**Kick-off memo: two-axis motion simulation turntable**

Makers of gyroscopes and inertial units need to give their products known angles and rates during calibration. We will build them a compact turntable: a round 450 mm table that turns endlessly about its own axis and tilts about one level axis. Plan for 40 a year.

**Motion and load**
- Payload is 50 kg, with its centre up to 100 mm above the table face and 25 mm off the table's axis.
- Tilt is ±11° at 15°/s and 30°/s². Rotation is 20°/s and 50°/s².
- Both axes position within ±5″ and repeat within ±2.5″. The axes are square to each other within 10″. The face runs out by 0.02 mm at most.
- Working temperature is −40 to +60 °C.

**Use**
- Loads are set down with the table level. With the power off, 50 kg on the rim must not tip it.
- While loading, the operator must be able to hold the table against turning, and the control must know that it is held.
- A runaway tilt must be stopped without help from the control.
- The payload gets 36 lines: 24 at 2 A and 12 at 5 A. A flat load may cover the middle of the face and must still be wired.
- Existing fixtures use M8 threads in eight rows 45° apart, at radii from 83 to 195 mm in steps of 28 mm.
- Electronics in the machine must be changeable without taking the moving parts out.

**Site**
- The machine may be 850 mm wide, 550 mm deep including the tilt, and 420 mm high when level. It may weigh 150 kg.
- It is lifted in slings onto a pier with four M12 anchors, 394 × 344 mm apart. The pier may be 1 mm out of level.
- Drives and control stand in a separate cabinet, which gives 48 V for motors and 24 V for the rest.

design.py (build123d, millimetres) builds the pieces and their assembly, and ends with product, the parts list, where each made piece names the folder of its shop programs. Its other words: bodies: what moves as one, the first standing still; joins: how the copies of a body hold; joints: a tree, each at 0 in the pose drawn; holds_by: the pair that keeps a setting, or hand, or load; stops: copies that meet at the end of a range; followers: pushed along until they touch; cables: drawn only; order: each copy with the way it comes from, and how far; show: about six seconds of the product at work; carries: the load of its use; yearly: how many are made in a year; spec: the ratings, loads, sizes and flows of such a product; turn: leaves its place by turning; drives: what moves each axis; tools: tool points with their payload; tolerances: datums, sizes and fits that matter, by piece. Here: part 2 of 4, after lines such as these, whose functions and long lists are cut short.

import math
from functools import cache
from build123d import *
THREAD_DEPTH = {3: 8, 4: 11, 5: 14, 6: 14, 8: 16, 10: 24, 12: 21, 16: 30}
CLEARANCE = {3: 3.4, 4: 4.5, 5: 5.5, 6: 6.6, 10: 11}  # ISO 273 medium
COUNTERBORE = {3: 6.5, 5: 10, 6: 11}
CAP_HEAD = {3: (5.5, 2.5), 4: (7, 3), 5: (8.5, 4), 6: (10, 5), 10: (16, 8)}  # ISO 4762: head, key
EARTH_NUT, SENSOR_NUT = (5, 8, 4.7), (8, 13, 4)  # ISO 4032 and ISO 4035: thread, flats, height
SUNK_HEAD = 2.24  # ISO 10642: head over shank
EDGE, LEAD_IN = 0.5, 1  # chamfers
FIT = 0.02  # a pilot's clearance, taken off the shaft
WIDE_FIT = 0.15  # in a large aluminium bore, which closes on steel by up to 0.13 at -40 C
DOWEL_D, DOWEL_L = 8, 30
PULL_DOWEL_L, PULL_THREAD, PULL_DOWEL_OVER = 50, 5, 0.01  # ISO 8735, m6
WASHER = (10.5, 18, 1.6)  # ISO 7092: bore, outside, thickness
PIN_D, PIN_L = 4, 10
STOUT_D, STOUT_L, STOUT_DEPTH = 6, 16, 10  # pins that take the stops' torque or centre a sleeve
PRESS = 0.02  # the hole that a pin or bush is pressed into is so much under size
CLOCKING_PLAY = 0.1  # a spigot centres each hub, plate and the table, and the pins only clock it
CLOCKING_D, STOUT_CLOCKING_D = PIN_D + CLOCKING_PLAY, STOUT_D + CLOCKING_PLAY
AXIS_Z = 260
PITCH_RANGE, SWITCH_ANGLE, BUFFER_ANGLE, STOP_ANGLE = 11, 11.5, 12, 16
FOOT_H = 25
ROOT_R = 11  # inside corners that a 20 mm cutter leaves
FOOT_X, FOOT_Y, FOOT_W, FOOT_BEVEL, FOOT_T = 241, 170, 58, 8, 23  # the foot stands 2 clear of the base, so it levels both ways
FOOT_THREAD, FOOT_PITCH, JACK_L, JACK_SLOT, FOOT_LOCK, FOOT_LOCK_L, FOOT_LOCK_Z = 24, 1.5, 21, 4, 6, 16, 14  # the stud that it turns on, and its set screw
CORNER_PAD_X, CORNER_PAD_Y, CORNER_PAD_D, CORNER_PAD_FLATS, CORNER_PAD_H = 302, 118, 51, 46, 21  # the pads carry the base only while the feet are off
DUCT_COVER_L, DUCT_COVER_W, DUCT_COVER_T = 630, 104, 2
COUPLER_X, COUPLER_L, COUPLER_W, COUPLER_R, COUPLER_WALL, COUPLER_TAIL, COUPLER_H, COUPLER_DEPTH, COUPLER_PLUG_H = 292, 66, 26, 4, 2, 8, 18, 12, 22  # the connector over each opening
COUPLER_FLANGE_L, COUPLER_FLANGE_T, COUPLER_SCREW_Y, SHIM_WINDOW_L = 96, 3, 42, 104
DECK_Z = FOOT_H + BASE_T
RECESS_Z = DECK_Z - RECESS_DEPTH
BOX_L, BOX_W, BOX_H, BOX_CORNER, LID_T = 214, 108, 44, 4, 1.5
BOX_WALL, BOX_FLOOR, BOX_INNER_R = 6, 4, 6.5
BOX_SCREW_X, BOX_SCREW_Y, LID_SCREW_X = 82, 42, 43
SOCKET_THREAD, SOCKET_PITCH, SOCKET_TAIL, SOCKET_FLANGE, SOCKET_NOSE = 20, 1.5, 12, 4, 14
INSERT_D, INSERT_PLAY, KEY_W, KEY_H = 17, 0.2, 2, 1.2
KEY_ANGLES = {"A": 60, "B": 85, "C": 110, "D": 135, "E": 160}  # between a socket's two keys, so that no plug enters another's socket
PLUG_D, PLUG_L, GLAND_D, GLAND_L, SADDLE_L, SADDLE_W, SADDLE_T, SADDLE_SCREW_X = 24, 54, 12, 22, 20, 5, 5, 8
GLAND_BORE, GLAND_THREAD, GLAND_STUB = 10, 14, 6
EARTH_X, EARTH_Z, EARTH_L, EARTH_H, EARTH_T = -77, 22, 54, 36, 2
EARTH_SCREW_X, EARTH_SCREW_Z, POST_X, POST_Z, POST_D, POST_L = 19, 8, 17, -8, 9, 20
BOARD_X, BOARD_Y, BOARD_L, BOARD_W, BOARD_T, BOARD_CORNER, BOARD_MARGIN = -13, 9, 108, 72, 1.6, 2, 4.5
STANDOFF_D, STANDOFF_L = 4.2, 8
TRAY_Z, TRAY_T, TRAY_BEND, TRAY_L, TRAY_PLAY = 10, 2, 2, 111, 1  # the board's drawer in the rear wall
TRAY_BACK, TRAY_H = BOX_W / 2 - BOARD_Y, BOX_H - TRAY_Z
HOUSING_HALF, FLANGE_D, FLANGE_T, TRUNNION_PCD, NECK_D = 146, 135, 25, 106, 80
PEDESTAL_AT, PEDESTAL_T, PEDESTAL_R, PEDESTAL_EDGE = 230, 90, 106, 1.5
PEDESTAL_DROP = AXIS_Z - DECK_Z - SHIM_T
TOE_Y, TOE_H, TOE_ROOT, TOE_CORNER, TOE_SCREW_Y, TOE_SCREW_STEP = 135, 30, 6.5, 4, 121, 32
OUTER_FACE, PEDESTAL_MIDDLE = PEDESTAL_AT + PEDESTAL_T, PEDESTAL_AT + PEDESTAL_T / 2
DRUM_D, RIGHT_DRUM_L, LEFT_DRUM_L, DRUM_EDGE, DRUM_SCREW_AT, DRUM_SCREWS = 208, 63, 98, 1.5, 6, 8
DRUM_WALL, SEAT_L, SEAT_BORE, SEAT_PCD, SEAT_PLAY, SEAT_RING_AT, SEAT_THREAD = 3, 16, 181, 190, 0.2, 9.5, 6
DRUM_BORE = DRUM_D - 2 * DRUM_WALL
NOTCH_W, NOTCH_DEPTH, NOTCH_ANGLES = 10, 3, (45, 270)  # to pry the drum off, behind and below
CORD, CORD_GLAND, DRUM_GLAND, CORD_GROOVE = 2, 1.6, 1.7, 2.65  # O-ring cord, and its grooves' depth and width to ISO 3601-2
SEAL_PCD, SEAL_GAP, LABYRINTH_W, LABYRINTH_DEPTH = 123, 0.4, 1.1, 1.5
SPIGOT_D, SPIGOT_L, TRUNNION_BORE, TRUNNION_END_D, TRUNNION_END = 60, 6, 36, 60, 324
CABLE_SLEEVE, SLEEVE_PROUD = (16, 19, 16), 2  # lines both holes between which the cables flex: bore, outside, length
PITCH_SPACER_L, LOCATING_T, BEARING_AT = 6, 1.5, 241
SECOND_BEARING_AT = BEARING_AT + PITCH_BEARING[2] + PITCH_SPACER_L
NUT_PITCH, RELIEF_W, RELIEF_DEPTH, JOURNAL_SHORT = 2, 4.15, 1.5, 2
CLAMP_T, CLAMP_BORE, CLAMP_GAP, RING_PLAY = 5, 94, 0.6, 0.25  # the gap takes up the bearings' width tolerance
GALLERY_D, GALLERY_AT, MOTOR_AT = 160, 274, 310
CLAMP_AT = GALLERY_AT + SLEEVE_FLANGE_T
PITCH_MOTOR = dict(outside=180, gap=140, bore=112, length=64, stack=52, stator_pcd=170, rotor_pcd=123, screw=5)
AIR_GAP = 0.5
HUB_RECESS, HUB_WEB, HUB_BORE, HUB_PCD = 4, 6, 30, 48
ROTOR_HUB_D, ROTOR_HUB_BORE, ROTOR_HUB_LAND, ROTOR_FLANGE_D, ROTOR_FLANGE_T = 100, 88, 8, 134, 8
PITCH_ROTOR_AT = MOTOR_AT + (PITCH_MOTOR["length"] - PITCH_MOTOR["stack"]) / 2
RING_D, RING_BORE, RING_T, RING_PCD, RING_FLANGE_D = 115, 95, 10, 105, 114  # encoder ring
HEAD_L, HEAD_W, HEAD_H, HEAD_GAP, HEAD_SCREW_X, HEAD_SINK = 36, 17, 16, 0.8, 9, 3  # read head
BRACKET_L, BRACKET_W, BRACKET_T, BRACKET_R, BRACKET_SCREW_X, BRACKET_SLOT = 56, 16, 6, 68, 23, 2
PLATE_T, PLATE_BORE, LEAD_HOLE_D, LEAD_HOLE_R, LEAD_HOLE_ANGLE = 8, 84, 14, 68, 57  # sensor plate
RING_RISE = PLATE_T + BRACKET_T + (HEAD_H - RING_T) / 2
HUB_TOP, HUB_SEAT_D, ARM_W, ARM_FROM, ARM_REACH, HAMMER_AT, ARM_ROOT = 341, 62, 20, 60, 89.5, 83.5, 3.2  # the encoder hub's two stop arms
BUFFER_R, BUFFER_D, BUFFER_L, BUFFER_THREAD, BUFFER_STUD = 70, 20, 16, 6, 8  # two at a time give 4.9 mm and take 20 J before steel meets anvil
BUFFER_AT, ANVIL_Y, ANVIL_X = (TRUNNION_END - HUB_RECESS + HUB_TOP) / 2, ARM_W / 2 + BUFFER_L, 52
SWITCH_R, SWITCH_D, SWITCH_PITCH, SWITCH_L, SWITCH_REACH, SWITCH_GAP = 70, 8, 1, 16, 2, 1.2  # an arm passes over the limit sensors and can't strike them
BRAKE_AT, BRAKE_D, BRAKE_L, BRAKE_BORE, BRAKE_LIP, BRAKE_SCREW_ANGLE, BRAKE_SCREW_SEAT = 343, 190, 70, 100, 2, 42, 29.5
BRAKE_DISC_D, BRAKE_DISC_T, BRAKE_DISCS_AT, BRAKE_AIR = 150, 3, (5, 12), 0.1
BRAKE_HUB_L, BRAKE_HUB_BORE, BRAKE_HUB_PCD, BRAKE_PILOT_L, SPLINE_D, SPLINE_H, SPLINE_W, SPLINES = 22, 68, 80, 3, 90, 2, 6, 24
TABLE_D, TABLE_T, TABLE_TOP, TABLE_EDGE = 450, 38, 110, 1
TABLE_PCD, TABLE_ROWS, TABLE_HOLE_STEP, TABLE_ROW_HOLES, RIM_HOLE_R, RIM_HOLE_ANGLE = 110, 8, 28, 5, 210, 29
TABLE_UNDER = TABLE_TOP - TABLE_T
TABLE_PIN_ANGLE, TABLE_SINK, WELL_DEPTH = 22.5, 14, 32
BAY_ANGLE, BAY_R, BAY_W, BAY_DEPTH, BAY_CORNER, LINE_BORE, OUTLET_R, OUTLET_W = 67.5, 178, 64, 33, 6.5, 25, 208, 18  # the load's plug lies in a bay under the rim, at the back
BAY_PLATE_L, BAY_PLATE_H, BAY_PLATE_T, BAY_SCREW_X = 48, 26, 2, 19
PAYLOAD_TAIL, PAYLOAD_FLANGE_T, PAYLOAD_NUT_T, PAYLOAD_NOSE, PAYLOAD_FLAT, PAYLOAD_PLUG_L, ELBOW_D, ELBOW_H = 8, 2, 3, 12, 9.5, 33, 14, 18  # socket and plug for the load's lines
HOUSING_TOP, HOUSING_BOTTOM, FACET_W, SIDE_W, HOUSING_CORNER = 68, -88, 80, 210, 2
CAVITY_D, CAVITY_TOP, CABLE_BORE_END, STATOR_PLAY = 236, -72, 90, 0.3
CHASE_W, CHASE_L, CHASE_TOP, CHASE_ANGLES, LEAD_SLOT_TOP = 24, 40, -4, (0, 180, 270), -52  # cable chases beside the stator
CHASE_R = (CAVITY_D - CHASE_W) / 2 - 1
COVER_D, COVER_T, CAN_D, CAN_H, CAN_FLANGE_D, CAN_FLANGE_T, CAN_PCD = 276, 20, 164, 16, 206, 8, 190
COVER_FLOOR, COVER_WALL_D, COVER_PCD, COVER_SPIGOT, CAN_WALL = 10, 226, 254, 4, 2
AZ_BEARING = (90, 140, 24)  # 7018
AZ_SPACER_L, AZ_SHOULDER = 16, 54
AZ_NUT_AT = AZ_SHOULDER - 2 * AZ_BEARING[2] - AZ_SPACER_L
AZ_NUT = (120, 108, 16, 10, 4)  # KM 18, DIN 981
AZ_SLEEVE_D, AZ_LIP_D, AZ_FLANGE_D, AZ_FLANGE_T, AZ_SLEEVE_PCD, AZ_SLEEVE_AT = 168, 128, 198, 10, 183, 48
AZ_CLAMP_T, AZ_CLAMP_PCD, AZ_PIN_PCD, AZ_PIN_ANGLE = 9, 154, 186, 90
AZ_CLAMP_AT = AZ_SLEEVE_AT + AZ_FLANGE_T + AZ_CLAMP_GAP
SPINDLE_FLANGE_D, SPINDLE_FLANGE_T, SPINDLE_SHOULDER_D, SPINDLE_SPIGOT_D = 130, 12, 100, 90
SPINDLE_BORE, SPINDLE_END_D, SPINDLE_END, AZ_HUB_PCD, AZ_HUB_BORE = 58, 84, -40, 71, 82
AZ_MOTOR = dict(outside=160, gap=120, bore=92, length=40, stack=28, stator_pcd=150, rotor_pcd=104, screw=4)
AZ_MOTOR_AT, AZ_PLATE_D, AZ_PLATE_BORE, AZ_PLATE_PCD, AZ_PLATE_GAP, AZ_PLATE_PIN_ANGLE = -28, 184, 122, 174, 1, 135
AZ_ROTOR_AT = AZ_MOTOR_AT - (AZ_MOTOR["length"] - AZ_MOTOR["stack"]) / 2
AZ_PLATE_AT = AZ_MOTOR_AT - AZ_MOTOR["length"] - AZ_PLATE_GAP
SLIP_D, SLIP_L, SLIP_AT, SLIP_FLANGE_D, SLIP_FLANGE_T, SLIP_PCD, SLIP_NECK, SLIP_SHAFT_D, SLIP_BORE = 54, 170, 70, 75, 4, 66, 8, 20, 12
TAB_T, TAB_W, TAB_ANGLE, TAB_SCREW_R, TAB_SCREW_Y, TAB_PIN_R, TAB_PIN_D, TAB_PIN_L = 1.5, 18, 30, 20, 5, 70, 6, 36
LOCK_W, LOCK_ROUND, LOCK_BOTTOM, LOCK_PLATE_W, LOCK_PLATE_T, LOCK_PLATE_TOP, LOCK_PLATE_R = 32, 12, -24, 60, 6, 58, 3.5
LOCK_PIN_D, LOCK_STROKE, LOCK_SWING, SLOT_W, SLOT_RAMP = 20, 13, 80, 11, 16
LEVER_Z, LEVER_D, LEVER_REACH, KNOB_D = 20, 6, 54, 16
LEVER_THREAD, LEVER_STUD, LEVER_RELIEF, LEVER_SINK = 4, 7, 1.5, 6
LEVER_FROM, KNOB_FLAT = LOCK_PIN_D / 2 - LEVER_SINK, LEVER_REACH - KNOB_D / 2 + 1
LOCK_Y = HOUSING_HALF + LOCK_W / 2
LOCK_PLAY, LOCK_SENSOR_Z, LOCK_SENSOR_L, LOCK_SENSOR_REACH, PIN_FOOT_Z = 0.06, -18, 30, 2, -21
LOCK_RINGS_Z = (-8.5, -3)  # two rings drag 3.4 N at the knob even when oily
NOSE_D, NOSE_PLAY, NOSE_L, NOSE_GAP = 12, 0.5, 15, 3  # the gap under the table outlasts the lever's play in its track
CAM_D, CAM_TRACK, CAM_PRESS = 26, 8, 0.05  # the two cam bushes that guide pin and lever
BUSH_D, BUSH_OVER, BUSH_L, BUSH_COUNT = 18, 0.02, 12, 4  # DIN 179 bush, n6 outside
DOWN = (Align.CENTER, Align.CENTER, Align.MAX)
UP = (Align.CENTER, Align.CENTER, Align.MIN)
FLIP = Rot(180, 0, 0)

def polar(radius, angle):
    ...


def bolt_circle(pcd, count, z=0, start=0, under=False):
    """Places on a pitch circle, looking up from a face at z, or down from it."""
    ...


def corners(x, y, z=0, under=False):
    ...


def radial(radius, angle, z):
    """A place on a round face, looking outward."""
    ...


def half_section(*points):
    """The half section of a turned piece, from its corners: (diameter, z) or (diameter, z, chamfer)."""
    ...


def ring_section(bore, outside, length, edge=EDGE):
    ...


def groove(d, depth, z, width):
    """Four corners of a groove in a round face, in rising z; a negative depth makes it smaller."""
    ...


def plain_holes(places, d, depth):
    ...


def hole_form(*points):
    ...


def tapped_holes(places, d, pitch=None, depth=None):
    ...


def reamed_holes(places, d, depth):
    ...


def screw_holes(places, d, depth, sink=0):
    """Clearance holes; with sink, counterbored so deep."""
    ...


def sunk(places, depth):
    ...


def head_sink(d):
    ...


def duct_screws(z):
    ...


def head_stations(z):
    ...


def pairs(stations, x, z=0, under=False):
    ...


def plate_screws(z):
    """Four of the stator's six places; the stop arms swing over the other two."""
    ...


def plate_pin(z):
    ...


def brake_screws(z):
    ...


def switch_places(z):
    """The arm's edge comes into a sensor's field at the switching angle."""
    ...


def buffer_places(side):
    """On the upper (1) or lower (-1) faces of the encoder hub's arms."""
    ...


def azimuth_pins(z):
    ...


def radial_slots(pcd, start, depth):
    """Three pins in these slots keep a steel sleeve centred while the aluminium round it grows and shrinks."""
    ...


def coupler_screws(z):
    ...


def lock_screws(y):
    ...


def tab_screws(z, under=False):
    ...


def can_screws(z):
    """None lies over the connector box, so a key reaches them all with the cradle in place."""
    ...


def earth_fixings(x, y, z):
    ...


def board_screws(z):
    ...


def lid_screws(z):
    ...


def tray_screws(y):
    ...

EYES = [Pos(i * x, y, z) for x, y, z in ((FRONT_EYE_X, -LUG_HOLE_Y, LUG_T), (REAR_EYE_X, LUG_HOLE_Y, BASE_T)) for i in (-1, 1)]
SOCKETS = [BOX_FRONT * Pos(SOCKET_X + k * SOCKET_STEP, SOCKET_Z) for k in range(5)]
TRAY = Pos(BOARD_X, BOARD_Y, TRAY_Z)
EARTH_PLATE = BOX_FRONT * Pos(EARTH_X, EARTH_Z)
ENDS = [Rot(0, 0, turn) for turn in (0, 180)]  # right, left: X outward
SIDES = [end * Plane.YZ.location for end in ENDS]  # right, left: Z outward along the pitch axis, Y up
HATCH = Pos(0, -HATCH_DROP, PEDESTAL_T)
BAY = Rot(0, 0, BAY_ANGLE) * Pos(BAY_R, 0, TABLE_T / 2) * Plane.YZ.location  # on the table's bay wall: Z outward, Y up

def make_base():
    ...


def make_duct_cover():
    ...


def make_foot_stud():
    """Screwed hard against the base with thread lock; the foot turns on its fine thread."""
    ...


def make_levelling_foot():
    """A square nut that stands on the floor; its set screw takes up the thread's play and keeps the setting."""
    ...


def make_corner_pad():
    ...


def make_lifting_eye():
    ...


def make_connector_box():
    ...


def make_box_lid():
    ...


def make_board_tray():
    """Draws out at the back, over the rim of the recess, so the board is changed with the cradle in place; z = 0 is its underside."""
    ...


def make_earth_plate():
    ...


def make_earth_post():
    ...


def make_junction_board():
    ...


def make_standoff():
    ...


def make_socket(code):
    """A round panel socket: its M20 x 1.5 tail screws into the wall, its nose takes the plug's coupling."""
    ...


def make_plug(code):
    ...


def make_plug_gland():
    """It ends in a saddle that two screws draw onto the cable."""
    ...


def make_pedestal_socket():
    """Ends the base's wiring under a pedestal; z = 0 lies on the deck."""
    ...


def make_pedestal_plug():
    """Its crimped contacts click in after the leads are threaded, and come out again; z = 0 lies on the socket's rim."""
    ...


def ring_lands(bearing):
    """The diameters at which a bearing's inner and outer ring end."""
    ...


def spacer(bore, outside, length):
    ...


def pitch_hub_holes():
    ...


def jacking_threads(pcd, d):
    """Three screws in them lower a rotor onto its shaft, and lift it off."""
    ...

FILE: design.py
def make_pitch_rotor_hub():
    """z = 0 lies on the trunnion's end."""
    flange, land = PITCH_ROTOR_AT + PITCH_MOTOR["stack"] - TRUNNION_END, PITCH_MOTOR["bore"] - FIT
    top = flange + ROTOR_FLANGE_T
    with BuildPart() as hub:
        revolve(half_section((HUB_BORE, 0, EDGE), (TRUNNION_END_D, 0), (TRUNNION_END_D, -HUB_RECESS, EDGE), (ROTOR_HUB_D, -HUB_RECESS, LEAD_IN), (ROTOR_HUB_D, flange - ROTOR_HUB_LAND),
                             (land, flange - ROTOR_HUB_LAND, LEAD_IN), (land, flange), (ROTOR_FLANGE_D, flange, EDGE), (ROTOR_FLANGE_D, top, EDGE), (ROTOR_HUB_BORE, top, EDGE),
                             (ROTOR_HUB_BORE, HUB_WEB), (HUB_BORE, HUB_WEB, EDGE)), Axis.Z)
        pitch_hub_holes()
        jacking_threads(HUB_PCD, 6)
        plain_holes(bolt_circle(PITCH_MOTOR["rotor_pcd"], 6, top), PITCH_MOTOR["screw"], ROTOR_FLANGE_T)
    return hub.part


def make_encoder_hub():
    """Carries the encoder ring, the brake's hub and two stop arms, whose hammer ends meet the anvils flat; z = 0 lies on the trunnion's end."""
    ring, top, seat = MOTOR_AT + RING_RISE - TRUNNION_END, HUB_TOP - TRUNNION_END, RING_BORE - FIT
    give = math.radians(STOP_ANGLE - BUFFER_ANGLE)
    hammer = [(x, (ANVIL_Y - x * math.sin(give)) / math.cos(give)) for x in (HAMMER_AT, ARM_REACH + 1)]
    with BuildPart() as hub:
        with BuildSketch(Plane.XY.offset(-HUB_RECESS)) as outline:
            Circle(RING_FLANGE_D / 2)
            Rectangle(2 * ARM_REACH, ARM_W)
            with PolarLocations(0, 2):
                Polygon(*[(x, -y) for x, y in hammer], *reversed(hammer), align=None)
            Circle(ARM_REACH, mode=Mode.INTERSECT)
            fillet([v for v in outline.vertices() if abs(abs(v.Y) - ARM_W / 2) < 0.01], ARM_ROOT)
        extrude(amount=HUB_RECESS + top)
        revolve(half_section((seat, ring), (2 * ARM_FROM, ring), (2 * ARM_FROM, top), (seat - 2 * LEAD_IN, top), (seat, top - LEAD_IN)), Axis.Z, mode=Mode.SUBTRACT)
        revolve(half_section((0, -HUB_RECESS), (TRUNNION_END_D + 2 * EDGE, -HUB_RECESS), (TRUNNION_END_D, EDGE - HUB_RECESS), (TRUNNION_END_D, 0), (HUB_BORE, 0), (HUB_BORE, HUB_WEB),
                             (HUB_SEAT_D, HUB_WEB), (HUB_SEAT_D, top - EDGE), (HUB_SEAT_D + 2 * EDGE, top), (0, top)), Axis.Z, mode=Mode.SUBTRACT)
        pitch_hub_holes()
        plain_holes(bolt_circle(RING_PCD, 6, ring, 30), 3, ring + HUB_RECESS)
        tapped_holes(bolt_circle(BRAKE_HUB_PCD, 6, top), 5)
        plain_holes(buffer_places(1), BUFFER_THREAD, ARM_W)
    return hub.part


LEAD_HOLE_ANGLES = (LEAD_HOLE_ANGLE, 180 - LEAD_HOLE_ANGLE, 180 + LEAD_HOLE_ANGLE)
ANVIL_H = BRAKE_AT - MOTOR_AT


def sensor_plate_section():
    outside = PITCH_MOTOR["outside"] - WIDE_FIT
    return half_section((PLATE_BORE, 0, EDGE), (outside, 0, EDGE), (outside, ANVIL_H, EDGE), (2 * ARM_FROM, ANVIL_H), (2 * ARM_FROM, PLATE_T), (PLATE_BORE, PLATE_T, EDGE))


def make_pitch_sensor_plate():
    """Takes the motor's seat in the left pedestal, and carries the read heads and limit sensors. Its four anvils stop the arms and bear the brake."""
    with BuildPart() as plate:
        revolve(sensor_plate_section(), Axis.Z)
        with BuildSketch(Plane.XY.offset(PLATE_T)):
            Rectangle(2 * ANVIL_X, DRUM_D)
            for side in (1, -1):
                Rectangle(DRUM_D, 2 * ANVIL_Y, rotation=side * BUFFER_ANGLE)
        extrude(amount=ANVIL_H, mode=Mode.SUBTRACT)
        screw_holes(plate_screws(PLATE_T), 5, PLATE_T)
        screw_holes(brake_screws(ANVIL_H), 5, ANVIL_H)
        plain_holes(plate_pin(PLATE_T), STOUT_CLOCKING_D, PLATE_T)
        plain_holes(switch_places(PLATE_T), SWITCH_D, PLATE_T)
        plain_holes(pairs(head_stations(PLATE_T), BRACKET_SCREW_X), 3, PLATE_T)
        plain_holes([Pos(*polar(LEAD_HOLE_R, angle), PLATE_T) for angle in LEAD_HOLE_ANGLES], LEAD_HOLE_D, PLATE_T)
    return plate.part


def make_head_bracket():
    """Its slots set the read head's gap."""
    with BuildPart() as bracket:
        with BuildSketch():
            RectangleRounded(BRACKET_L, BRACKET_W, 2)
            with Locations(*pairs([Pos()], BRACKET_SCREW_X)):
                SlotCenterToCenter(BRACKET_SLOT, CLEARANCE[3], rotation=90, mode=Mode.SUBTRACT)
        extrude(amount=BRACKET_T)
        plain_holes(pairs([Pos()], HEAD_SCREW_X, BRACKET_T), 3, BRACKET_T)
    return bracket.part


# ================================================================ Cradle: z from the pitch axis
STATOR_SEAT_D, STATOR_SEAT_TOP, PLATE_SEAT_D = AZ_MOTOR["outside"] + STATOR_PLAY, AZ_MOTOR_AT - HUB_RECESS - EDGE, AZ_PLATE_D + CLOCKING_PLAY


def chases():
    with BuildSketch() as sketch:
        with Locations(*[Rot(0, 0, angle) * Pos(CHASE_R, 0) for angle in CHASE_ANGLES]):
            RectangleRounded(CHASE_W, CHASE_L, ROOT_R)
    return sketch.sketch


def lead_slot():
    """From the stator's bore to the right chase, for the motor's lead."""
    with BuildSketch() as sketch:
        SlotCenterPoint(((CHASE_R + AZ_MOTOR["gap"] / 2) / 2, 0), (CHASE_R - 1, 0), 2 * ROOT_R)
    return sketch.sketch


def make_housing():
    """The azimuth stator is bedded in its bore with thermal gap filler, so the whole block cools it.
    The seat of the sleeve's flange stays bare, and is scraped at assembly until the spindle turns square to the trunnions' journals within 5 arcseconds."""
    faces = [side * Pos(0, 0, HOUSING_HALF) for side in SIDES]
    with BuildPart() as housing:
        with BuildSketch(Plane.XY.offset(HOUSING_BOTTOM)) as plan:
            quarter = [(HOUSING_HALF, SIDE_W / 2), (FACET_W / 2, HOUSING_HALF)]
            half = quarter + [(-x, y) for x, y in reversed(quarter)]
            Polygon(*half, *[(-x, -y) for x, y in half], align=None)
            fillet([v for v in plan.vertices() if abs(v.X) > FACET_W], HOUSING_CORNER)
        extrude(amount=HOUSING_TOP - HOUSING_BOTTOM)
        chamfer([e for face in housing.faces().filter_by(Axis.Z) for e in face.edges()], LEAD_IN)
        revolve(half_section((0, HOUSING_BOTTOM), (CAVITY_D + 2 * LEAD_IN, HOUSING_BOTTOM), (CAVITY_D, HOUSING_BOTTOM + LEAD_IN), (CAVITY_D, CAVITY_TOP), (PLATE_SEAT_D, CAVITY_TOP, EDGE),
                             (PLATE_SEAT_D, AZ_PLATE_AT), (STATOR_SEAT_D, AZ_PLATE_AT, LEAD_IN), (STATOR_SEAT_D, STATOR_SEAT_TOP), (AZ_SLEEVE_D, STATOR_SEAT_TOP),
                             (AZ_SLEEVE_D, AZ_SLEEVE_AT, LEAD_IN), (AZ_FLANGE_D + 1, AZ_SLEEVE_AT), (AZ_FLANGE_D + 1, HOUSING_TOP), (0, HOUSING_TOP)), Axis.Z, mode=Mode.SUBTRACT)
        extrude(Pos(0, 0, CAVITY_TOP) * chases(), CHASE_TOP - CAVITY_TOP, mode=Mode.SUBTRACT)
        extrude(Pos(0, 0, CAVITY_TOP) * lead_slot(), LEAD_SLOT_TOP - CAVITY_TOP, mode=Mode.SUBTRACT)
        with Locations(*faces):
            add(hole_form((0, 0), (SPIGOT_D + 2 * LEAD_IN, 0), (SPIGOT_D, -LEAD_IN), (SPIGOT_D, -SPIGOT_L - 1), (0, -SPIGOT_L - 1)), mode=Mode.SUBTRACT)
        plain_holes(faces, TRUNNION_BORE, HOUSING_HALF - CABLE_BORE_END)
        tapped_holes([face * p for face in faces for p in bolt_circle(TRUNNION_PCD, 6)], 10)
        reamed_holes([face * p for face in faces for p in bolt_circle(TRUNNION_PCD, 1, 0, 90)], DOWEL_D - PRESS, DOWEL_L / 2)
        tapped_holes(bolt_circle(AZ_SLEEVE_PCD, 8, AZ_SLEEVE_AT, 22.5), 6)
        reamed_holes(azimuth_pins(AZ_SLEEVE_AT), STOUT_D - PRESS, STOUT_DEPTH)
        tapped_holes(bolt_circle(AZ_PLATE_PCD, 6, AZ_PLATE_AT, 30, under=True), 4)
        reamed_holes(bolt_circle(AZ_PLATE_PCD, 1, AZ_PLATE_AT, -AZ_PLATE_PIN_ANGLE, under=True), PIN_D - PRESS, PIN_L / 2)
        tapped_holes(bolt_circle(COVER_PCD, 8, HOUSING_BOTTOM, 22.5, under=True), 5)
        tapped_holes(lock_screws(-HOUSING_HALF), 5)
        plain_holes([Pos(0, -HOUSING_HALF, LOCK_SENSOR_Z) * Rot(90, 0, 0)], SWITCH_D + 1, HOUSING_HALF - CHASE_R)
    return housing.part


def make_azimuth_sleeve():
    """Holds both bearings and centres the stator; z = 0 is the face under its flange."""
    shoulder, stator, outside = AZ_NUT_AT - AZ_SLEEVE_AT, AZ_MOTOR_AT - AZ_SLEEVE_AT, AZ_SLEEVE_D - WIDE_FIT
    with BuildPart() as sleeve:
        revolve(half_section((AZ_LIP_D, stator, EDGE), (AZ_MOTOR["outside"], stator), (AZ_MOTOR["outside"], stator - HUB_RECESS, EDGE), (outside, stator - HUB_RECESS, LEAD_IN), (outside, 0), (AZ_FLANGE_D, 0, EDGE),
                             (AZ_FLANGE_D, AZ_FLANGE_T, EDGE), (AZ_BEARING[1], AZ_FLANGE_T, LEAD_IN), (AZ_BEARING[1], shoulder), (AZ_LIP_D, shoulder, EDGE)), Axis.Z)
        screw_holes(bolt_circle(AZ_SLEEVE_PCD, 8, AZ_FLANGE_T, 22.5), 6, AZ_FLANGE_T, head_sink(6))
        tapped_holes(bolt_circle(AZ_CLAMP_PCD, 8, AZ_FLANGE_T), 5)
        radial_slots(AZ_PIN_PCD, AZ_PIN_ANGLE, AZ_FLANGE_T)
        tapped_holes(bolt_circle(AZ_MOTOR["stator_pcd"], 6, stator, under=True), 5)
    return sleeve.part


def make_labyrinth_ring():
    """Clamps the outer rings, and seals round the spindle's flange without touching it."""
    nose, pilot, bore = AZ_SHOULDER - AZ_CLAMP_AT, AZ_BEARING[1] - RING_PLAY, SPINDLE_FLANGE_D + 2 * SEAL_GAP
    grooves = [p for z in (3.5, 6.5) for p in groove(bore, LABYRINTH_DEPTH, z, LABYRINTH_W)]
    with BuildPart() as ring:
        revolve(half_section((bore, nose, EDGE), *grooves, (bore, AZ_CLAMP_T), (AZ_FLANGE_D, AZ_CLAMP_T, EDGE), (AZ_FLANGE_D, 0, EDGE), (pilot, 0), (pilot, nose, EDGE)), Axis.Z)
        screw_holes(bolt_circle(AZ_CLAMP_PCD, 8, AZ_CLAMP_T), 5, AZ_CLAMP_T, head_sink(5))
    return ring.part


def make_azimuth_inner_spacer():
    return spacer(AZ_BEARING[0] + RING_PLAY, SPINDLE_SHOULDER_D + 2, AZ_SPACER_L)


def make_azimuth_outer_spacer():
    return spacer(AZ_LIP_D, AZ_BEARING[1] - RING_PLAY, AZ_SPACER_L)


def make_spindle():
    """z = 0 is the face that carries the table."""
    journal, spigot, end_d = AZ_BEARING[0], SPINDLE_SPIGOT_D - FIT, SPINDLE_END_D - FIT
    shoulder, nut, end, slip = (z - TABLE_UNDER for z in (AZ_SHOULDER, AZ_NUT_AT, SPINDLE_END, SLIP_AT))
    thread_end = nut - AZ_NUT[2] - 1
    with BuildPart() as spindle:
        revolve(half_section((SPINDLE_BORE, end, EDGE), (end_d, end, LEAD_IN), (end_d, thread_end), (journal, thread_end, RELIEF_DEPTH), *groove(journal, -RELIEF_DEPTH, nut + JOURNAL_SHORT - RELIEF_W, RELIEF_W),
                             (journal, shoulder), (SPINDLE_SHOULDER_D, shoulder, EDGE), (SPINDLE_SHOULDER_D, -SPINDLE_FLANGE_T), (SPINDLE_FLANGE_D, -SPINDLE_FLANGE_T, EDGE), (SPINDLE_FLANGE_D, 0, EDGE),
                             (spigot, 0), (spigot, SPIGOT_L, LEAD_IN), (SLIP_FLANGE_D + SEAT_PLAY, SPIGOT_L, EDGE), (SLIP_FLANGE_D + SEAT_PLAY, slip), (SPINDLE_BORE, slip, EDGE)), Axis.Z)
        plain_holes(bolt_circle(TABLE_PCD, TABLE_ROWS), 6, SPINDLE_FLANGE_T)
        reamed_holes(bolt_circle(TABLE_PCD, 1, 0, TABLE_PIN_ANGLE), PIN_D - PRESS, PIN_L / 2)
        tapped_holes(bolt_circle(SLIP_PCD, 3, slip), 3)
        tapped_holes(bolt_circle(AZ_HUB_PCD, 6, end, under=True), 5)
        reamed_holes(bolt_circle(AZ_HUB_PCD, 1, end, -90, under=True), PIN_D - PRESS, PIN_L / 2)
    return spindle.part


def make_azimuth_hub():
    """Carries rotor and encoder ring; z = 0 lies on the spindle's end, and Z points away from the table."""
    rotor, ring = SPINDLE_END - AZ_ROTOR_AT + AZ_MOTOR["stack"], SPINDLE_END - AZ_PLATE_AT + RING_RISE
    land, seat, top = AZ_MOTOR["bore"] - FIT, RING_BORE - FIT, ring + RING_T - 1
    with BuildPart() as hub:
        revolve(half_section((SPINDLE_BORE, 0, EDGE), (SPINDLE_END_D, 0), (SPINDLE_END_D, -HUB_RECESS, EDGE), (land, -HUB_RECESS, LEAD_IN), (land, rotor), (RING_FLANGE_D, rotor, EDGE), (RING_FLANGE_D, ring, EDGE),
                             (seat, ring), (seat, top, LEAD_IN), (AZ_HUB_BORE, top, EDGE), (AZ_HUB_BORE, HUB_WEB), (SPINDLE_BORE, HUB_WEB)), Axis.Z)
        screw_holes(bolt_circle(AZ_HUB_PCD, 6, HUB_WEB), 5, HUB_WEB)
        plain_holes(bolt_circle(AZ_HUB_PCD, 1, HUB_WEB, 90), CLOCKING_D, HUB_WEB)
        jacking_threads(AZ_HUB_PCD, 5)
        tapped_holes(bolt_circle(AZ_MOTOR["rotor_pcd"], 6, rotor, under=True), AZ_MOTOR["screw"])
        tapped_holes(bolt_circle(RING_PCD, 6, ring, 30), 3)
    return hub.part


def make_azimuth_sensor_plate():
    """Piloted, pinned and screwed to the housing; it stands clear of the stator and of the stator's screws."""
    with BuildPart() as plate:
        revolve(ring_section(AZ_PLATE_BORE, AZ_PLATE_D, PLATE_T), Axis.Z)
        screw_holes(bolt_circle(AZ_PLATE_PCD, 6, PLATE_T, 30), 4, PLATE_T)
        plain_holes(bolt_circle(AZ_PLATE_PCD, 1, PLATE_T, AZ_PLATE_PIN_ANGLE), CLOCKING_D, PLATE_T)
        plain_holes(bolt_circle(AZ_MOTOR["stator_pcd"], 6, PLATE_T), COUNTERBORE[5], PLATE_T)
        plain_holes(pairs(head_stations(PLATE_T), BRACKET_SCREW_X), 3, PLATE_T)
        plain_holes(bolt_circle(2 * TAB_PIN_R, 1, PLATE_T, TAB_ANGLE), TAB_PIN_D - PRESS, PLATE_T)
    return plate.part


def make_slip_ring_tab():
    """A fork that keeps the slip ring's stator from turning and leaves it free to float."""
    start, end = TAB_SCREW_R - TAB_SCREW_Y, TAB_PIN_R + TAB_PIN_D
    with BuildPart() as tab:
        with BuildSketch():
            with Locations(((start + end) / 2, 0)):
                RectangleRounded(end - start, TAB_W, 2)
            with Locations((end, 0)):
                SlotCenterToCenter(2 * (end - TAB_PIN_R + 2), TAB_PIN_D + 0.2, mode=Mode.SUBTRACT)
        extrude(amount=TAB_T)
        screw_holes(tab_screws(TAB_T), 3, TAB_T)
    return tab.part


def make_lower_cover():
    """z = 0 lies on the housing, and Z points away from it."""
    spigot, floor = CAVITY_D - SEAT_PLAY, COVER_T - COVER_FLOOR
    with BuildPart() as cover:
        revolve(half_section((COVER_WALL_D, -COVER_SPIGOT, EDGE), (spigot, -COVER_SPIGOT, LEAD_IN), (spigot, 0), (COVER_D, 0, EDGE), (COVER_D, COVER_T, DRUM_EDGE),
                             (CAN_D - 2 * CAN_WALL, COVER_T, EDGE), (CAN_D - 2 * CAN_WALL, floor, LEAD_IN), (COVER_WALL_D, floor)), Axis.Z)
        screw_holes(bolt_circle(COVER_PCD, 8, COVER_T, 22.5), 5, COVER_T, COVER_T - 6)
        plain_holes(can_screws(COVER_T), 6, COVER_FLOOR)
    return cover.part


def make_slip_ring_cover():
    bore = CAN_D - 2 * CAN_WALL
    with BuildPart() as can:
        revolve(half_section((bore, 0, EDGE), (CAN_FLANGE_D, 0, EDGE), (CAN_FLANGE_D, CAN_FLANGE_T, EDGE), (CAN_D + 2, CAN_FLANGE_T), (CAN_D, CAN_H, LEAD_IN), (0, CAN_H), (0, CAN_H - CAN_WALL), (bore, CAN_H - CAN_WALL)), Axis.Z)
        screw_holes(can_screws(CAN_FLANGE_T), 6, CAN_FLANGE_T)
    return can.part


# ================================================================ Table: z = 0 is its underside
def bay():
    with BuildSketch() as sketch:
        with Locations(Rot(0, 0, BAY_ANGLE) * Pos(BAY_R, 0)):
            RectangleRounded(TABLE_D / 2 - BAY_R + 2 * BAY_CORNER, BAY_W, BAY_CORNER, align=(Align.MIN, Align.CENTER))
    return sketch.sketch


def outlet():
    """The load's cable rises through this notch, inside the rim, and so clears the pedestals."""
    with BuildSketch() as sketch:
        with Locations(Rot(0, 0, BAY_ANGLE) * Pos(TABLE_D / 2, 0)):
            SlotCenterToCenter(TABLE_D - 2 * OUTLET_R, OUTLET_W)
    return sketch.sketch


def make_table():
    """The top is finished on the table's own spindle, so it runs within 0.02. The slip ring's leads go from the well through a bore to the bay."""
    with BuildPart() as table:
        revolve(half_section((SPINDLE_SPIGOT_D, 0, EDGE), (TABLE_D, 0, TABLE_EDGE), (TABLE_D, TABLE_T, TABLE_EDGE), (0, TABLE_T), (0, WELL_DEPTH), (SPINDLE_SPIGOT_D, WELL_DEPTH)), Axis.Z)
        extrude(bay(), BAY_DEPTH, mode=Mode.SUBTRACT)
        extrude(outlet(), TABLE_T, mode=Mode.SUBTRACT)
        plain_holes([BAY], LINE_BORE, BAY_R - SPINDLE_SPIGOT_D / 2 + LINE_BORE / 4)
        tapped_holes(pairs([BAY], BAY_SCREW_X), 3)
        screw_holes(bolt_circle(TABLE_PCD, TABLE_ROWS, TABLE_T), 6, TABLE_T, TABLE_SINK)
        tapped_holes([p for k in range(1, TABLE_ROW_HOLES + 1) for p in bolt_circle(TABLE_PCD + 2 * k * TABLE_HOLE_STEP, TABLE_ROWS, TABLE_T)], 8)
        tapped_holes(corners(*polar(RIM_HOLE_R, RIM_HOLE_ANGLE), TABLE_T), 6)
        reamed_holes(bolt_circle(TABLE_PCD, 1, 0, TABLE_PIN_ANGLE, under=True), CLOCKING_D, PIN_L / 2 + 1)
        plain_holes(bolt_circle(2 * LOCK_Y, BUSH_COUNT, under=True), BUSH_D - PRESS, BUSH_L + 1)
    return table.part


def make_socket_plate():
    """The flat in its hole keeps the payload socket from turning."""
    with BuildPart() as plate:
        with BuildSketch():
            RectangleRounded(BAY_PLATE_L, BAY_PLATE_H, BOX_CORNER)
        extrude(amount=BAY_PLATE_T)
        with BuildSketch():
            Circle(SOCKET_THREAD / 2 + INSERT_PLAY)
            split(bisect_by=Plane.YZ.offset(PAYLOAD_FLAT + INSERT_PLAY), keep=Keep.BOTTOM)
        extrude(amount=BAY_PLATE_T, mode=Mode.SUBTRACT)
        screw_holes(pairs([Pos()], BAY_SCREW_X, BAY_PLATE_T), 3, BAY_PLATE_T)
    return plate.part


# ================================================================ Table lock: Z along the pin, z from the pitch axis, the front toward -Y
SLOT_Z = LEVER_Z + (CAM_TRACK - LEVER_D + LOCK_STROKE) / 2
CAM_L = HOUSING_TOP - SLOT_Z
SLOT_FLOOR = LOCK_PLAY + (LEVER_D / 2 - CAM_D / 2 * math.cos(math.radians(LOCK_SWING))) / math.sin(math.radians(LOCK_SWING))  # ends the lever's swing


def z_slot(width):
    """Two level lands, which keep the lever where it is set, and a ramp between them."""
    low, high = -LOCK_STROKE / 2, LOCK_STROKE / 2
    with BuildSketch() as slot:
        with BuildLine():
            FilletPolyline((-LOCK_W, low), (-SLOT_RAMP / 2, low), (SLOT_RAMP / 2, high), (LOCK_W, high), radius=SLOT_W / 2 + EDGE)
            offset(amount=width / 2)
        make_face()
    return slot.sketch


def make_lock_body():
    shoulder = SLOT_Z - CAM_L
    with BuildPart() as body:
        with BuildSketch(Plane.XY.offset(LOCK_BOTTOM)) as barrel:
            Rectangle(LOCK_W, LOCK_W)
            fillet(barrel.vertices().group_by(Axis.Y)[0], LOCK_ROUND)
        extrude(amount=HOUSING_TOP - LOCK_BOTTOM)
        with BuildSketch(Plane.XZ.offset(-LOCK_W / 2)) as plate:
            with Locations((0, LOCK_BOTTOM)):
                RectangleRounded(LOCK_PLATE_W, LOCK_PLATE_TOP - LOCK_BOTTOM, LOCK_PLATE_R, align=(Align.CENTER, Align.MIN))
                Rectangle(LOCK_W, HOUSING_TOP - LOCK_BOTTOM, align=(Align.CENTER, Align.MIN))
            fillet([v for v in plate.vertices() if abs(v.Y - LOCK_PLATE_TOP) < 0.01 and abs(v.X) < LOCK_W / 2 + 1], TOE_ROOT)
        extrude(amount=LOCK_PLATE_T)
        revolve(half_section((0, LOCK_BOTTOM), (LOCK_PIN_D + 1, LOCK_BOTTOM), (LOCK_PIN_D + 1, shoulder), (CAM_D, shoulder), (CAM_D, HOUSING_TOP), (0, HOUSING_TOP)), Axis.Z, mode=Mode.SUBTRACT)
        extrude(Plane.XZ.offset(-SLOT_FLOOR) * Pos(0, SLOT_Z) * z_slot(SLOT_W), LOCK_W, dir=(0, -1, 0), mode=Mode.SUBTRACT)
        screw_holes(lock_screws(LOCK_W / 2 - LOCK_PLATE_T), 5, LOCK_PLATE_T)
        plain_holes([Pos(0, LOCK_W / 2, LOCK_SENSOR_Z) * Rot(-90, 0, 0)], SWITCH_D, LOCK_W / 2)
    return body.part


def cam_bush_section():
    return half_section((LOCK_PIN_D, -CAM_L, EDGE), (CAM_D + CAM_PRESS, -CAM_L, EDGE), (CAM_D + CAM_PRESS, (LOCK_STROKE - CAM_TRACK) / 2), (LOCK_PIN_D, (LOCK_STROKE - CAM_TRACK) / 2))


def make_cam_bush():
    """Guides the pin. The lower bush lifts the lever and the upper one draws it down; z = 0 is the middle of the track between them."""
    with BuildPart() as bush:
        revolve(cam_bush_section(), Axis.Z)
        with BuildSketch(Plane.XZ):
            with Locations((0, 0), (0, CAM_TRACK - 1)):
                add(z_slot(CAM_TRACK))
        extrude(amount=CAM_D, both=True, mode=Mode.SUBTRACT)
    return bush.part


def make_lock_pin():
    """The lever stands along +X; z = 0 is the lever's height."""
    outside, nose = LOCK_PIN_D - LOCK_PLAY, NOSE_D - NOSE_PLAY
    bottom, tip = PIN_FOOT_Z - LEVER_Z, TABLE_UNDER - NOSE_GAP - LEVER_Z
    grooves = [p for z in LOCK_RINGS_Z for p in groove(outside, LOCK_PLAY / 2 - CORD_GLAND, z - LEVER_Z - CORD_GROOVE / 2, CORD_GROOVE)]
    with BuildPart() as pin:
        revolve(half_section((0, bottom), (outside, bottom, LEAD_IN), *grooves, (outside, tip - NOSE_L, LEAD_IN), (nose, tip - NOSE_L), (nose, tip, 2), (0, tip)), Axis.Z)
        plain_holes([radial(LOCK_PIN_D / 2, 0, 0)], LEVER_D + 0.1, LEVER_SINK)
        tapped_holes([radial(LEVER_FROM, 0, 0)], LEVER_THREAD, depth=LEVER_STUD + LEVER_RELIEF)
    return pin.part


def make_lock_lever():
    """z = 0 lies on the pin's axis."""
    inner = groove(LEVER_THREAD, -EDGE, LEVER_FROM - LEVER_RELIEF, LEVER_RELIEF)[:3]
    outer = groove(LEVER_THREAD, -EDGE, KNOB_FLAT, LEVER_RELIEF)[1:]
    with BuildPart() as lever:
        revolve(half_section((0, LEVER_FROM - LEVER_STUD), (LEVER_THREAD, LEVER_FROM - LEVER_STUD, EDGE), *inner, (LEVER_D, LEVER_FROM), (LEVER_D, KNOB_FLAT),
                             *outer, (LEVER_THREAD, KNOB_FLAT + LEVER_STUD, EDGE), (0, KNOB_FLAT + LEVER_STUD)), Axis.Z)
    return lever.part


def make_ball_knob():
    """DIN 319; z = 0 is its flat."""
    with BuildPart() as knob:
        with Locations((0, 0, KNOB_D / 2 - 1)):
            Sphere(KNOB_D / 2)
        split(bisect_by=Plane.XY)
        plain_holes([FLIP], LEVER_THREAD, LEVER_STUD + 2)
    return knob.part


def make_lock_bush():
    return spacer(NOSE_D, BUSH_D + BUSH_OVER, BUSH_L)


# ================================================================ Bought units
def bearing_ring(bearing, outer):
    bore, outside, width = bearing
    inner_land, outer_land = ring_lands(bearing)
    ball, running = (outside - bore) * 0.3, 0.05
    with BuildPart() as ring:
        if outer:
            revolve(half_section((outer_land, 0), (outside, 0, LEAD_IN), (outside, width, LEAD_IN), (outer_land, width)), Axis.Z)
        else:
            revolve(half_section((bore, 0, LEAD_IN), (inner_land, 0), *groove(inner_land, (outer_land - inner_land) / 2 - running, 2, width - 4), (inner_land, width), (bore, width, LEAD_IN)), Axis.Z)
        with Locations((0, 0, width / 2)):
            Torus((bore + outside) / 4, ball / 2 + running * outer, mode=Mode.SUBTRACT if outer else Mode.ADD)
    return ring.part


def locknut(thread, sizes):
    """A slotted locknut; z = 0 bears on the inner ring."""
    outside, face, width, slot, depth = sizes
    with BuildPart() as nut:
        revolve(half_section((thread, 0), (face, 0), (outside, width / 4), (outside, width, EDGE), (thread, width)), Axis.Z)
        with PolarLocations(outside / 2, 4, 45):
            Box(2 * depth, slot, width, align=UP, mode=Mode.SUBTRACT)
    return nut.part


def stator(motor):
    """A potted stator with six through holes; its end turns stand back from the air gap."""
    outside, bore, length = motor["outside"] - WIDE_FIT, motor["gap"] + 2 * AIR_GAP, motor["length"]
    turns = (length - motor["stack"]) / 2
    with BuildPart() as part:
        revolve(half_section((bore + 4, 0), (outside, 0, LEAD_IN), (outside, length, LEAD_IN), (bore + 4, length), (bore, length - turns), (bore, turns)), Axis.Z)
        screw_holes(bolt_circle(motor["stator_pcd"], 6, length), 5, length)
    return part.part

def rotor(motor):
    with BuildPart() as part:
        revolve(ring_section(motor["bore"], motor["gap"], motor["stack"], LEAD_IN), Axis.Z)
        screw_holes(bolt_circle(motor["rotor_pcd"], 6, motor["stack"]), motor["screw"], motor["stack"])
    return part.part


def make_encoder_ring():
    with BuildPart() as ring:
        revolve(ring_section(RING_BORE, RING_D, RING_T), Axis.Z)
        screw_holes(bolt_circle(RING_PCD, 6, RING_T, 30), 3, RING_T)
    return ring.part


HEAD_Y = RING_D / 2 + HEAD_GAP + HEAD_W / 2 - BRACKET_R


def make_read_head():
    """Its origin lies between its two screws; it reads toward -Y, and its lead leaves toward +X."""
    with BuildPart() as head:
        with Locations((0, HEAD_Y)):
            Box(HEAD_L, HEAD_W, HEAD_H, align=UP)
        chamfer(head.edges().filter_by(Axis.Z), LEAD_IN)
        screw_holes(pairs([Pos()], HEAD_SCREW_X, HEAD_H), 3, HEAD_H, HEAD_SINK)
    return head.part


def make_brake_body():
    slots = [p for z in BRAKE_DISCS_AT for p in groove(BRAKE_BORE, (BRAKE_DISC_D - BRAKE_BORE) / 2 + 1, z - BRAKE_AIR, BRAKE_DISC_T + 2 * BRAKE_AIR)]
    pilot = PITCH_MOTOR["outside"]
    with BuildPart() as body:
        revolve(half_section((BRAKE_BORE, 0), *slots, (BRAKE_BORE, BRAKE_L), (BRAKE_D, BRAKE_L, EDGE), (BRAKE_D, -BRAKE_LIP, EDGE), (pilot, -BRAKE_LIP, EDGE), (pilot, 0)), Axis.Z)
        screw_holes(brake_screws(BRAKE_L), 5, BRAKE_L, BRAKE_L - BRAKE_SCREW_SEAT)
    return body.part


def splines(z, length, play=0):
    """The brake hub's teeth or, with play, the ways for them in the disc."""
    with BuildSketch(Plane.XY.offset(z)) as teeth:
        with PolarLocations(SPLINE_D / 2, SPLINES):
            Rectangle(2 * SPLINE_H + play, SPLINE_W + play / 4)
    extrude(teeth.sketch, length, mode=Mode.SUBTRACT if play else Mode.ADD)


def make_brake_disc():
    """It floats along the hub's splines, 4 mm either way, so the brake's own air gap is all that counts; z = 0 is the body's face."""
    bore, sleeve = SPLINE_D + SEAT_PLAY, BRAKE_BORE - 1
    start, end = BRAKE_DISCS_AT[0] - 1, BRAKE_DISCS_AT[-1] + BRAKE_DISC_T + 1
    discs = [p for z in BRAKE_DISCS_AT for p in groove(sleeve, (BRAKE_DISC_D - sleeve) / 2, z, BRAKE_DISC_T)]
    with BuildPart() as disc:
        revolve(half_section((bore, start), (sleeve, start), *discs, (sleeve, end), (bore, end)), Axis.Z)
        splines(start, end - start, SEAT_PLAY)
    return disc.part


def make_brake_hub():
    """z = 0 lies on the encoder hub."""
    pilot, bore = HUB_SEAT_D - FIT, HUB_SEAT_D - 2 * BRAKE_PILOT_L
    with BuildPart() as hub:
        revolve(half_section((bore, -BRAKE_PILOT_L), (pilot, -BRAKE_PILOT_L, EDGE), (pilot, 0), (SPLINE_D, 0), (SPLINE_D, BRAKE_HUB_L), (BRAKE_HUB_BORE, BRAKE_HUB_L), (BRAKE_HUB_BORE, BRAKE_PILOT_L), (bore, BRAKE_PILOT_L)), Axis.Z)
        splines(0, BRAKE_HUB_L)
        screw_holes(bolt_circle(BRAKE_HUB_PCD, 6, BRAKE_HUB_L), 5, BRAKE_HUB_L)
    return hub.part


def make_slip_ring_rotor():
    """z = 0 lies in the spindle's top, and Z points away from the table."""
    collar = SLIP_SHAFT_D + 6
    with BuildPart() as part:
        revolve(half_section((SLIP_BORE, -SLIP_FLANGE_T), (SLIP_FLANGE_D, -SLIP_FLANGE_T), (SLIP_FLANGE_D, 0, EDGE), (collar, 0), (collar, SLIP_NECK - 0.1), (SLIP_SHAFT_D, SLIP_NECK - 0.1),
                             (SLIP_SHAFT_D, SLIP_L + 0.1), (collar, SLIP_L + 0.1), (collar, SLIP_L + SLIP_FLANGE_T), (SLIP_BORE, SLIP_L + SLIP_FLANGE_T)), Axis.Z)
        screw_holes(bolt_circle(SLIP_PCD, 3, -SLIP_FLANGE_T, under=True), 3, SLIP_FLANGE_T)
    return part.part


def make_slip_ring_stator():
    with BuildPart() as part:
        revolve(half_section((SLIP_SHAFT_D + 0.1, SLIP_NECK), (SLIP_D, SLIP_NECK, LEAD_IN), (SLIP_D, SLIP_L, LEAD_IN), (SLIP_SHAFT_D + 0.1, SLIP_L)), Axis.Z)
        plain_holes(tab_screws(SLIP_L), 3, THREAD_DEPTH[3])
    return part.part


def make_payload_socket():
    """Mounted from behind, and slim enough to pass the table's bore with its leads on; z = 0 lies on the back of its plate."""
    nose = BAY_PLATE_T + PAYLOAD_NUT_T + PAYLOAD_NOSE
    with BuildPart() as socket:
        revolve(half_section((0, -PAYLOAD_TAIL), (INSERT_D, -PAYLOAD_TAIL, EDGE), (INSERT_D, -PAYLOAD_FLANGE_T), (PLUG_D, -PAYLOAD_FLANGE_T, EDGE), (PLUG_D, 0), (SOCKET_THREAD, 0), (SOCKET_THREAD, nose, EDGE),
                             (INSERT_D, nose), (INSERT_D, nose - PAYLOAD_NOSE), (0, nose - PAYLOAD_NOSE)), Axis.Z)
        with Locations((PAYLOAD_FLAT, 0)):
            Box(SOCKET_THREAD, SOCKET_THREAD, nose, align=(Align.MIN, Align.CENTER, Align.MIN), mode=Mode.SUBTRACT)
    return socket.part


def make_payload_nut():
    with BuildPart() as nut:
        revolve(ring_section(SOCKET_THREAD, PLUG_D, PAYLOAD_NUT_T, EDGE / 2), Axis.Z)
        with PolarLocations(PLUG_D / 2, 4, 45):
            Box(KEY_W, KEY_W, PAYLOAD_NUT_T, align=UP, mode=Mode.SUBTRACT)
    return nut.part


def make_payload_plug():
    """An elbow plug that stays under the table's face and inside its rim; z = 0 lies on the socket's nut."""
    elbow = Pos(0, 0, OUTLET_R - BAY_R - BAY_PLATE_T - PAYLOAD_NUT_T) * Rot(-90, 0, 0)
    with BuildPart() as plug:
        revolve(half_section((SOCKET_THREAD, 0), (PLUG_D, 0, EDGE), (PLUG_D, PAYLOAD_NOSE + 3, EDGE), (SOCKET_THREAD, PAYLOAD_NOSE + 3), (SOCKET_THREAD, PAYLOAD_PLUG_L, LEAD_IN), (0, PAYLOAD_PLUG_L),
                             (0, PAYLOAD_NOSE + 1), (SOCKET_THREAD, PAYLOAD_NOSE + 1)), Axis.Z)
        with Locations(elbow):
            Cylinder(ELBOW_D / 2, ELBOW_H, align=UP)
        plain_holes(sunk([elbow], -ELBOW_H), GLAND_BORE, ELBOW_H / 2)
    return plug.part


def make_buffer():
    """A polyurethane buffer on a stud; z = 0 lies on its arm."""
    with BuildPart() as buffer:
        revolve(half_section((0, -BUFFER_STUD), (BUFFER_THREAD, -BUFFER_STUD, EDGE), (BUFFER_THREAD, 0), (BUFFER_D, 0), (BUFFER_D, BUFFER_L, LEAD_IN), (0, BUFFER_L)), Axis.Z)
    return buffer.part


def make_cable_sleeve():
    bore, outside, length = CABLE_SLEEVE
    with BuildPart() as sleeve:
        Cylinder(outside / 2, length, align=DOWN)
        Hole(bore / 2)
    return sleeve.part


def proximity_sensor(length):
    """z = 0 is its sensing face."""
    with BuildPart() as sensor:
        revolve(half_section((0, 0), (SWITCH_D, 0, EDGE), (SWITCH_D, length, EDGE), (0, length)), Axis.Z)
    return sensor.part


def o_ring(bore):
    with BuildPart() as ring:
        Torus((bore + CORD) / 2, CORD / 2)
    return ring.part


@cache
def dowel(d, length):
    with BuildPart() as pin:
        revolve(half_section((0, 0), (d, 0, d / 10), (d, length, d / 10), (0, length)), Axis.Z)
    return pin.part


def make_pull_dowel():
    with BuildPart() as pin:
        add(dowel(DOWEL_D + PULL_DOWEL_OVER, PULL_DOWEL_L))
        plain_holes([Pos(0, 0, PULL_DOWEL_L)], PULL_THREAD, DOWEL_D)
    return pin.part


def make_washer():
    bore, outside, thickness = WASHER
    with BuildPart() as washer:
        Cylinder(outside / 2, thickness, align=UP)
        Hole(bore / 2)
    return washer.part


def hex_socket(key, top, depth):
    with BuildSketch(Plane.XY.offset(top)) as hexagon:
        RegularPolygon(key / 2, 6, major_radius=False)
    extrude(hexagon.sketch, -depth, mode=Mode.SUBTRACT)


def hex_nut(d, flats, height):
    with BuildPart() as nut:
        with BuildSketch():
            RegularPolygon(flats / 2, 6, major_radius=False)
            Circle(d / 2, mode=Mode.SUBTRACT)
        extrude(amount=height)
    return nut.part


@cache
def cap_screw(d, length):
    head, key = CAP_HEAD[d]
    with BuildPart() as screw:
        revolve(half_section((0, -length), (d, -length, d / 10), (d, 0), (head, 0), (head, d, d / 10), (0, d)), Axis.Z)
        hex_socket(key, d, 0.55 * d)
    return screw.part


def make_foot_lock():
    """A set screw with a brass tip, which spares the stud's thread; z = 0 is the tip."""
    tip = FOOT_LOCK - 2
    with BuildPart() as screw:
        revolve(half_section((0, 0), (tip, 0), (tip, 2), (FOOT_LOCK, 2, EDGE), (FOOT_LOCK, FOOT_LOCK_L, EDGE), (0, FOOT_LOCK_L)), Axis.Z)
        hex_socket(FOOT_LOCK / 2, FOOT_LOCK_L, FOOT_LOCK / 2)
    return screw.part


@cache
def button_screw(d, length):
    head, height = 1.9 * d, 0.55 * d
    with BuildPart() as screw:
        with BuildSketch(Plane.XZ):
            with BuildLine():
                Polyline((0.4 * d, height), (0, height), (0, -length), (0.4 * d, -length), (d / 2, d / 10 - length), (d / 2, 0), (head / 2, 0), (head / 2, 0.15 * height))
                RadiusArc((head / 2, 0.15 * height), (0.4 * d, height), -1.2 * d)
            make_face()
        revolve(axis=Axis.Z)
        hex_socket(d / 2 + 0.5, height, 0.7 * height)
    return screw.part


@cache
def sunk_screw(d, length):
    head = SUNK_HEAD * d
    with BuildPart() as screw:
        revolve(half_section((0, -length), (d, -length, d / 10), (d, (d - head) / 2), (head, 0), (0, 0)), Axis.Z)
        hex_socket(d / 2 + 0.5, 0, 0.4 * d)
    return screw.part


# ================================================================ Where things stand
BASE = Pos(0, 0, FOOT_H)
BOX = Pos(0, 0, RECESS_Z)
BOARD = BOX * TRAY * Pos(0, 0, STANDOFF_L)
CRADLE = Pos(0, 0, AXIS_Z)
RIGHT, LEFT = BOTH = [CRADLE * side for side in SIDES]
LOCK = CRADLE * Pos(0, -LOCK_Y)
LOCK_PIN = LOCK * Pos(0, 0, LEVER_Z) * Rot(0, 0, -90 - LOCK_SWING)
LEVER = LOCK_PIN * Rot(0, 90, 0)


def both(station):
    return [side * Pos(0, 0, station) for side in BOTH]


def right(station):
    return RIGHT * Pos(0, 0, station)


def left(station):
    return LEFT * Pos(0, 0, station)


def upright(height):
    return CRADLE * Pos(0, 0, height)


def hanging(height):
    return CRADLE * Pos(0, 0, height) * FLIP


def spread(frames, places, shape):
    """A copy at each of the places, in each of the frames."""
    return [frame * place * shape for frame in (frames if isinstance(frames, list) else [frames]) for place in places]


HERE = [Pos()]
PLATES = [left(MOTOR_AT), hanging(AZ_PLATE_AT)]
TOE_TOP = lambda y, z, down=0: Pos(y, TOE_H - PEDESTAL_DROP - down, z) * Rot(-90, 0, 0)
FEET = [Pos(i * FOOT_X, j * FOOT_Y) * ENDS[i < 0] for i in (-1, 1) for j in (-1, 1)]
COUPLERS = [end * Pos(COUPLER_X, 0, DECK_Z) for end in ENDS]
HATCHES = [pedestal * HATCH for pedestal in both(PEDESTAL_AT)]
DRUMS = [right(OUTER_FACE), left(OUTER_FACE) * Rot(0, 0, NOTCH_ANGLES[1] - NOTCH_ANGLES[0])]
BUFFERS = [left(TRUNNION_END) * place for side in (1, -1) for place in buffer_places(side)]
SWITCHES = [LEFT * place * FLIP for place in switch_places(TRUNNION_END - HUB_RECESS - SWITCH_GAP)]
PAYLOAD_BAY = upright(TABLE_UNDER) * BAY
LOCK_SENSOR = LOCK * Pos(0, LOCK_PIN_D / 2 + 0.5, LOCK_SENSOR_Z) * Rot(-90, 0, 0)
SLIP_STATOR = hanging(SLIP_AT) * Rot(0, 0, TAB_ANGLE)
DRUM_RING_D, LOCK_RING_D = (round(d - 2 * gland - 0.5) for d, gland in ((DRUM_BORE, DRUM_GLAND), (LOCK_PIN_D, CORD_GLAND)))

if __name__ == "__main__":
    pitch_bearings = [Pos(0, 0, BEARING_AT), Pos(0, 0, SECOND_BEARING_AT)]
    azimuth_bearings = [Pos(0, 0, AZ_SHOULDER - AZ_BEARING[2]), Pos(0, 0, AZ_NUT_AT)]
    clamps = [right(CLAMP_AT), left(CLAMP_AT + CLAMP_GAP)]
    sockets, plugs = ({code: BOX * place for code, place in zip(KEY_ANGLES, sunk(SOCKETS, -out))} for out in (0, SOCKET_FLANGE))
    assembly = Compound(children=[
        BASE * make_base(),  # Base-1
        BASE * Pos(0, 0, -DUCT_COVER_T) * make_duct_cover(),  # Duct cover-1
        *spread(BASE, duct_screws(-DUCT_COVER_T), button_screw(4, 10)),  # Duct screw
        *spread(BASE, corners(FOOT_X, FOOT_Y), make_foot_stud()),  # Foot stud
        *spread(FEET, HERE, make_levelling_foot()),  # Levelling foot
        *spread(FEET, [radial(FOOT_THREAD / 2, 0, FOOT_LOCK_Z)], make_foot_lock()),  # Foot set screw
        *spread(BASE, corners(CORNER_PAD_X, CORNER_PAD_Y), make_corner_pad()),  # Corner pad
        *spread(BASE, EYES, make_lifting_eye()),  # Lifting eye
        BOX * make_connector_box(),  # Connector box-1
        *spread(BOX, corners(BOX_SCREW_X, BOX_SCREW_Y, BOX_FLOOR), cap_screw(4, 12)),  # Box screw
        BOX * TRAY * make_board_tray(),  # Board tray-1
        *spread(BOX * TRAY, tray_screws(TRAY_BACK + TRAY_T), cap_screw(3, 8)),  # Tray screw
        *spread(BOARD, board_screws(-STANDOFF_L), make_standoff()),  # Standoff
        BOARD * make_junction_board(),  # Junction board-1
        *spread(BOARD, board_screws(BOARD_T), cap_screw(3, 8)),  # Board screw
        sockets["A"] * make_socket("A"),  # Signal socket A-1
        sockets["B"] * make_socket("B"),  # Signal socket B-1
        sockets["C"] * make_socket("C"),  # Signal socket C-1
        sockets["D"] * make_socket("D"),  # Power socket D-1
        sockets["E"] * make_socket("E"),  # Power socket E-1
        plugs["A"] * make_plug("A"),  # Plug A-1
        plugs["B"] * make_plug("B"),  # Plug B-1
        plugs["C"] * make_plug("C"),  # Plug C-1
        plugs["D"] * make_plug("D"),  # Plug D-1
        plugs["E"] * make_plug("E"),  # Plug E-1
        *spread(BOX, sunk(SOCKETS, -SOCKET_FLANGE - PLUG_L), make_plug_gland()),  # Plug gland
        BOX * EARTH_PLATE * make_earth_plate(),  # Earth plate-1
        *spread(BOX * EARTH_PLATE, earth_fixings(EARTH_SCREW_X, EARTH_SCREW_Z, EARTH_T), button_screw(3, 8)),  # Earth plate screw
        *spread(BOX * EARTH_PLATE, earth_fixings(POST_X, POST_Z, EARTH_T), make_earth_post()),  # Earth post
        BOX * EARTH_PLATE * Pos(POST_X, POST_Z, -BOX_WALL) * FLIP * hex_nut(*EARTH_NUT),  # Earth nut-1
        BOX * Pos(0, 0, BOX_H) * make_box_lid(),  # Box lid-1
        *spread(BOX, lid_screws(BOX_H + LID_T), button_screw(3, 8)),  # Lid screw
        *spread(COUPLERS, HERE, make_pedestal_socket()),  # Pedestal socket
        *spread(COUPLERS, coupler_screws(COUPLER_FLANGE_T), cap_screw(4, 12)),  # Pedestal socket screw
        *spread(COUPLERS, [Pos(0, 0, COUPLER_H)], make_pedestal_plug()),  # Pedestal plug
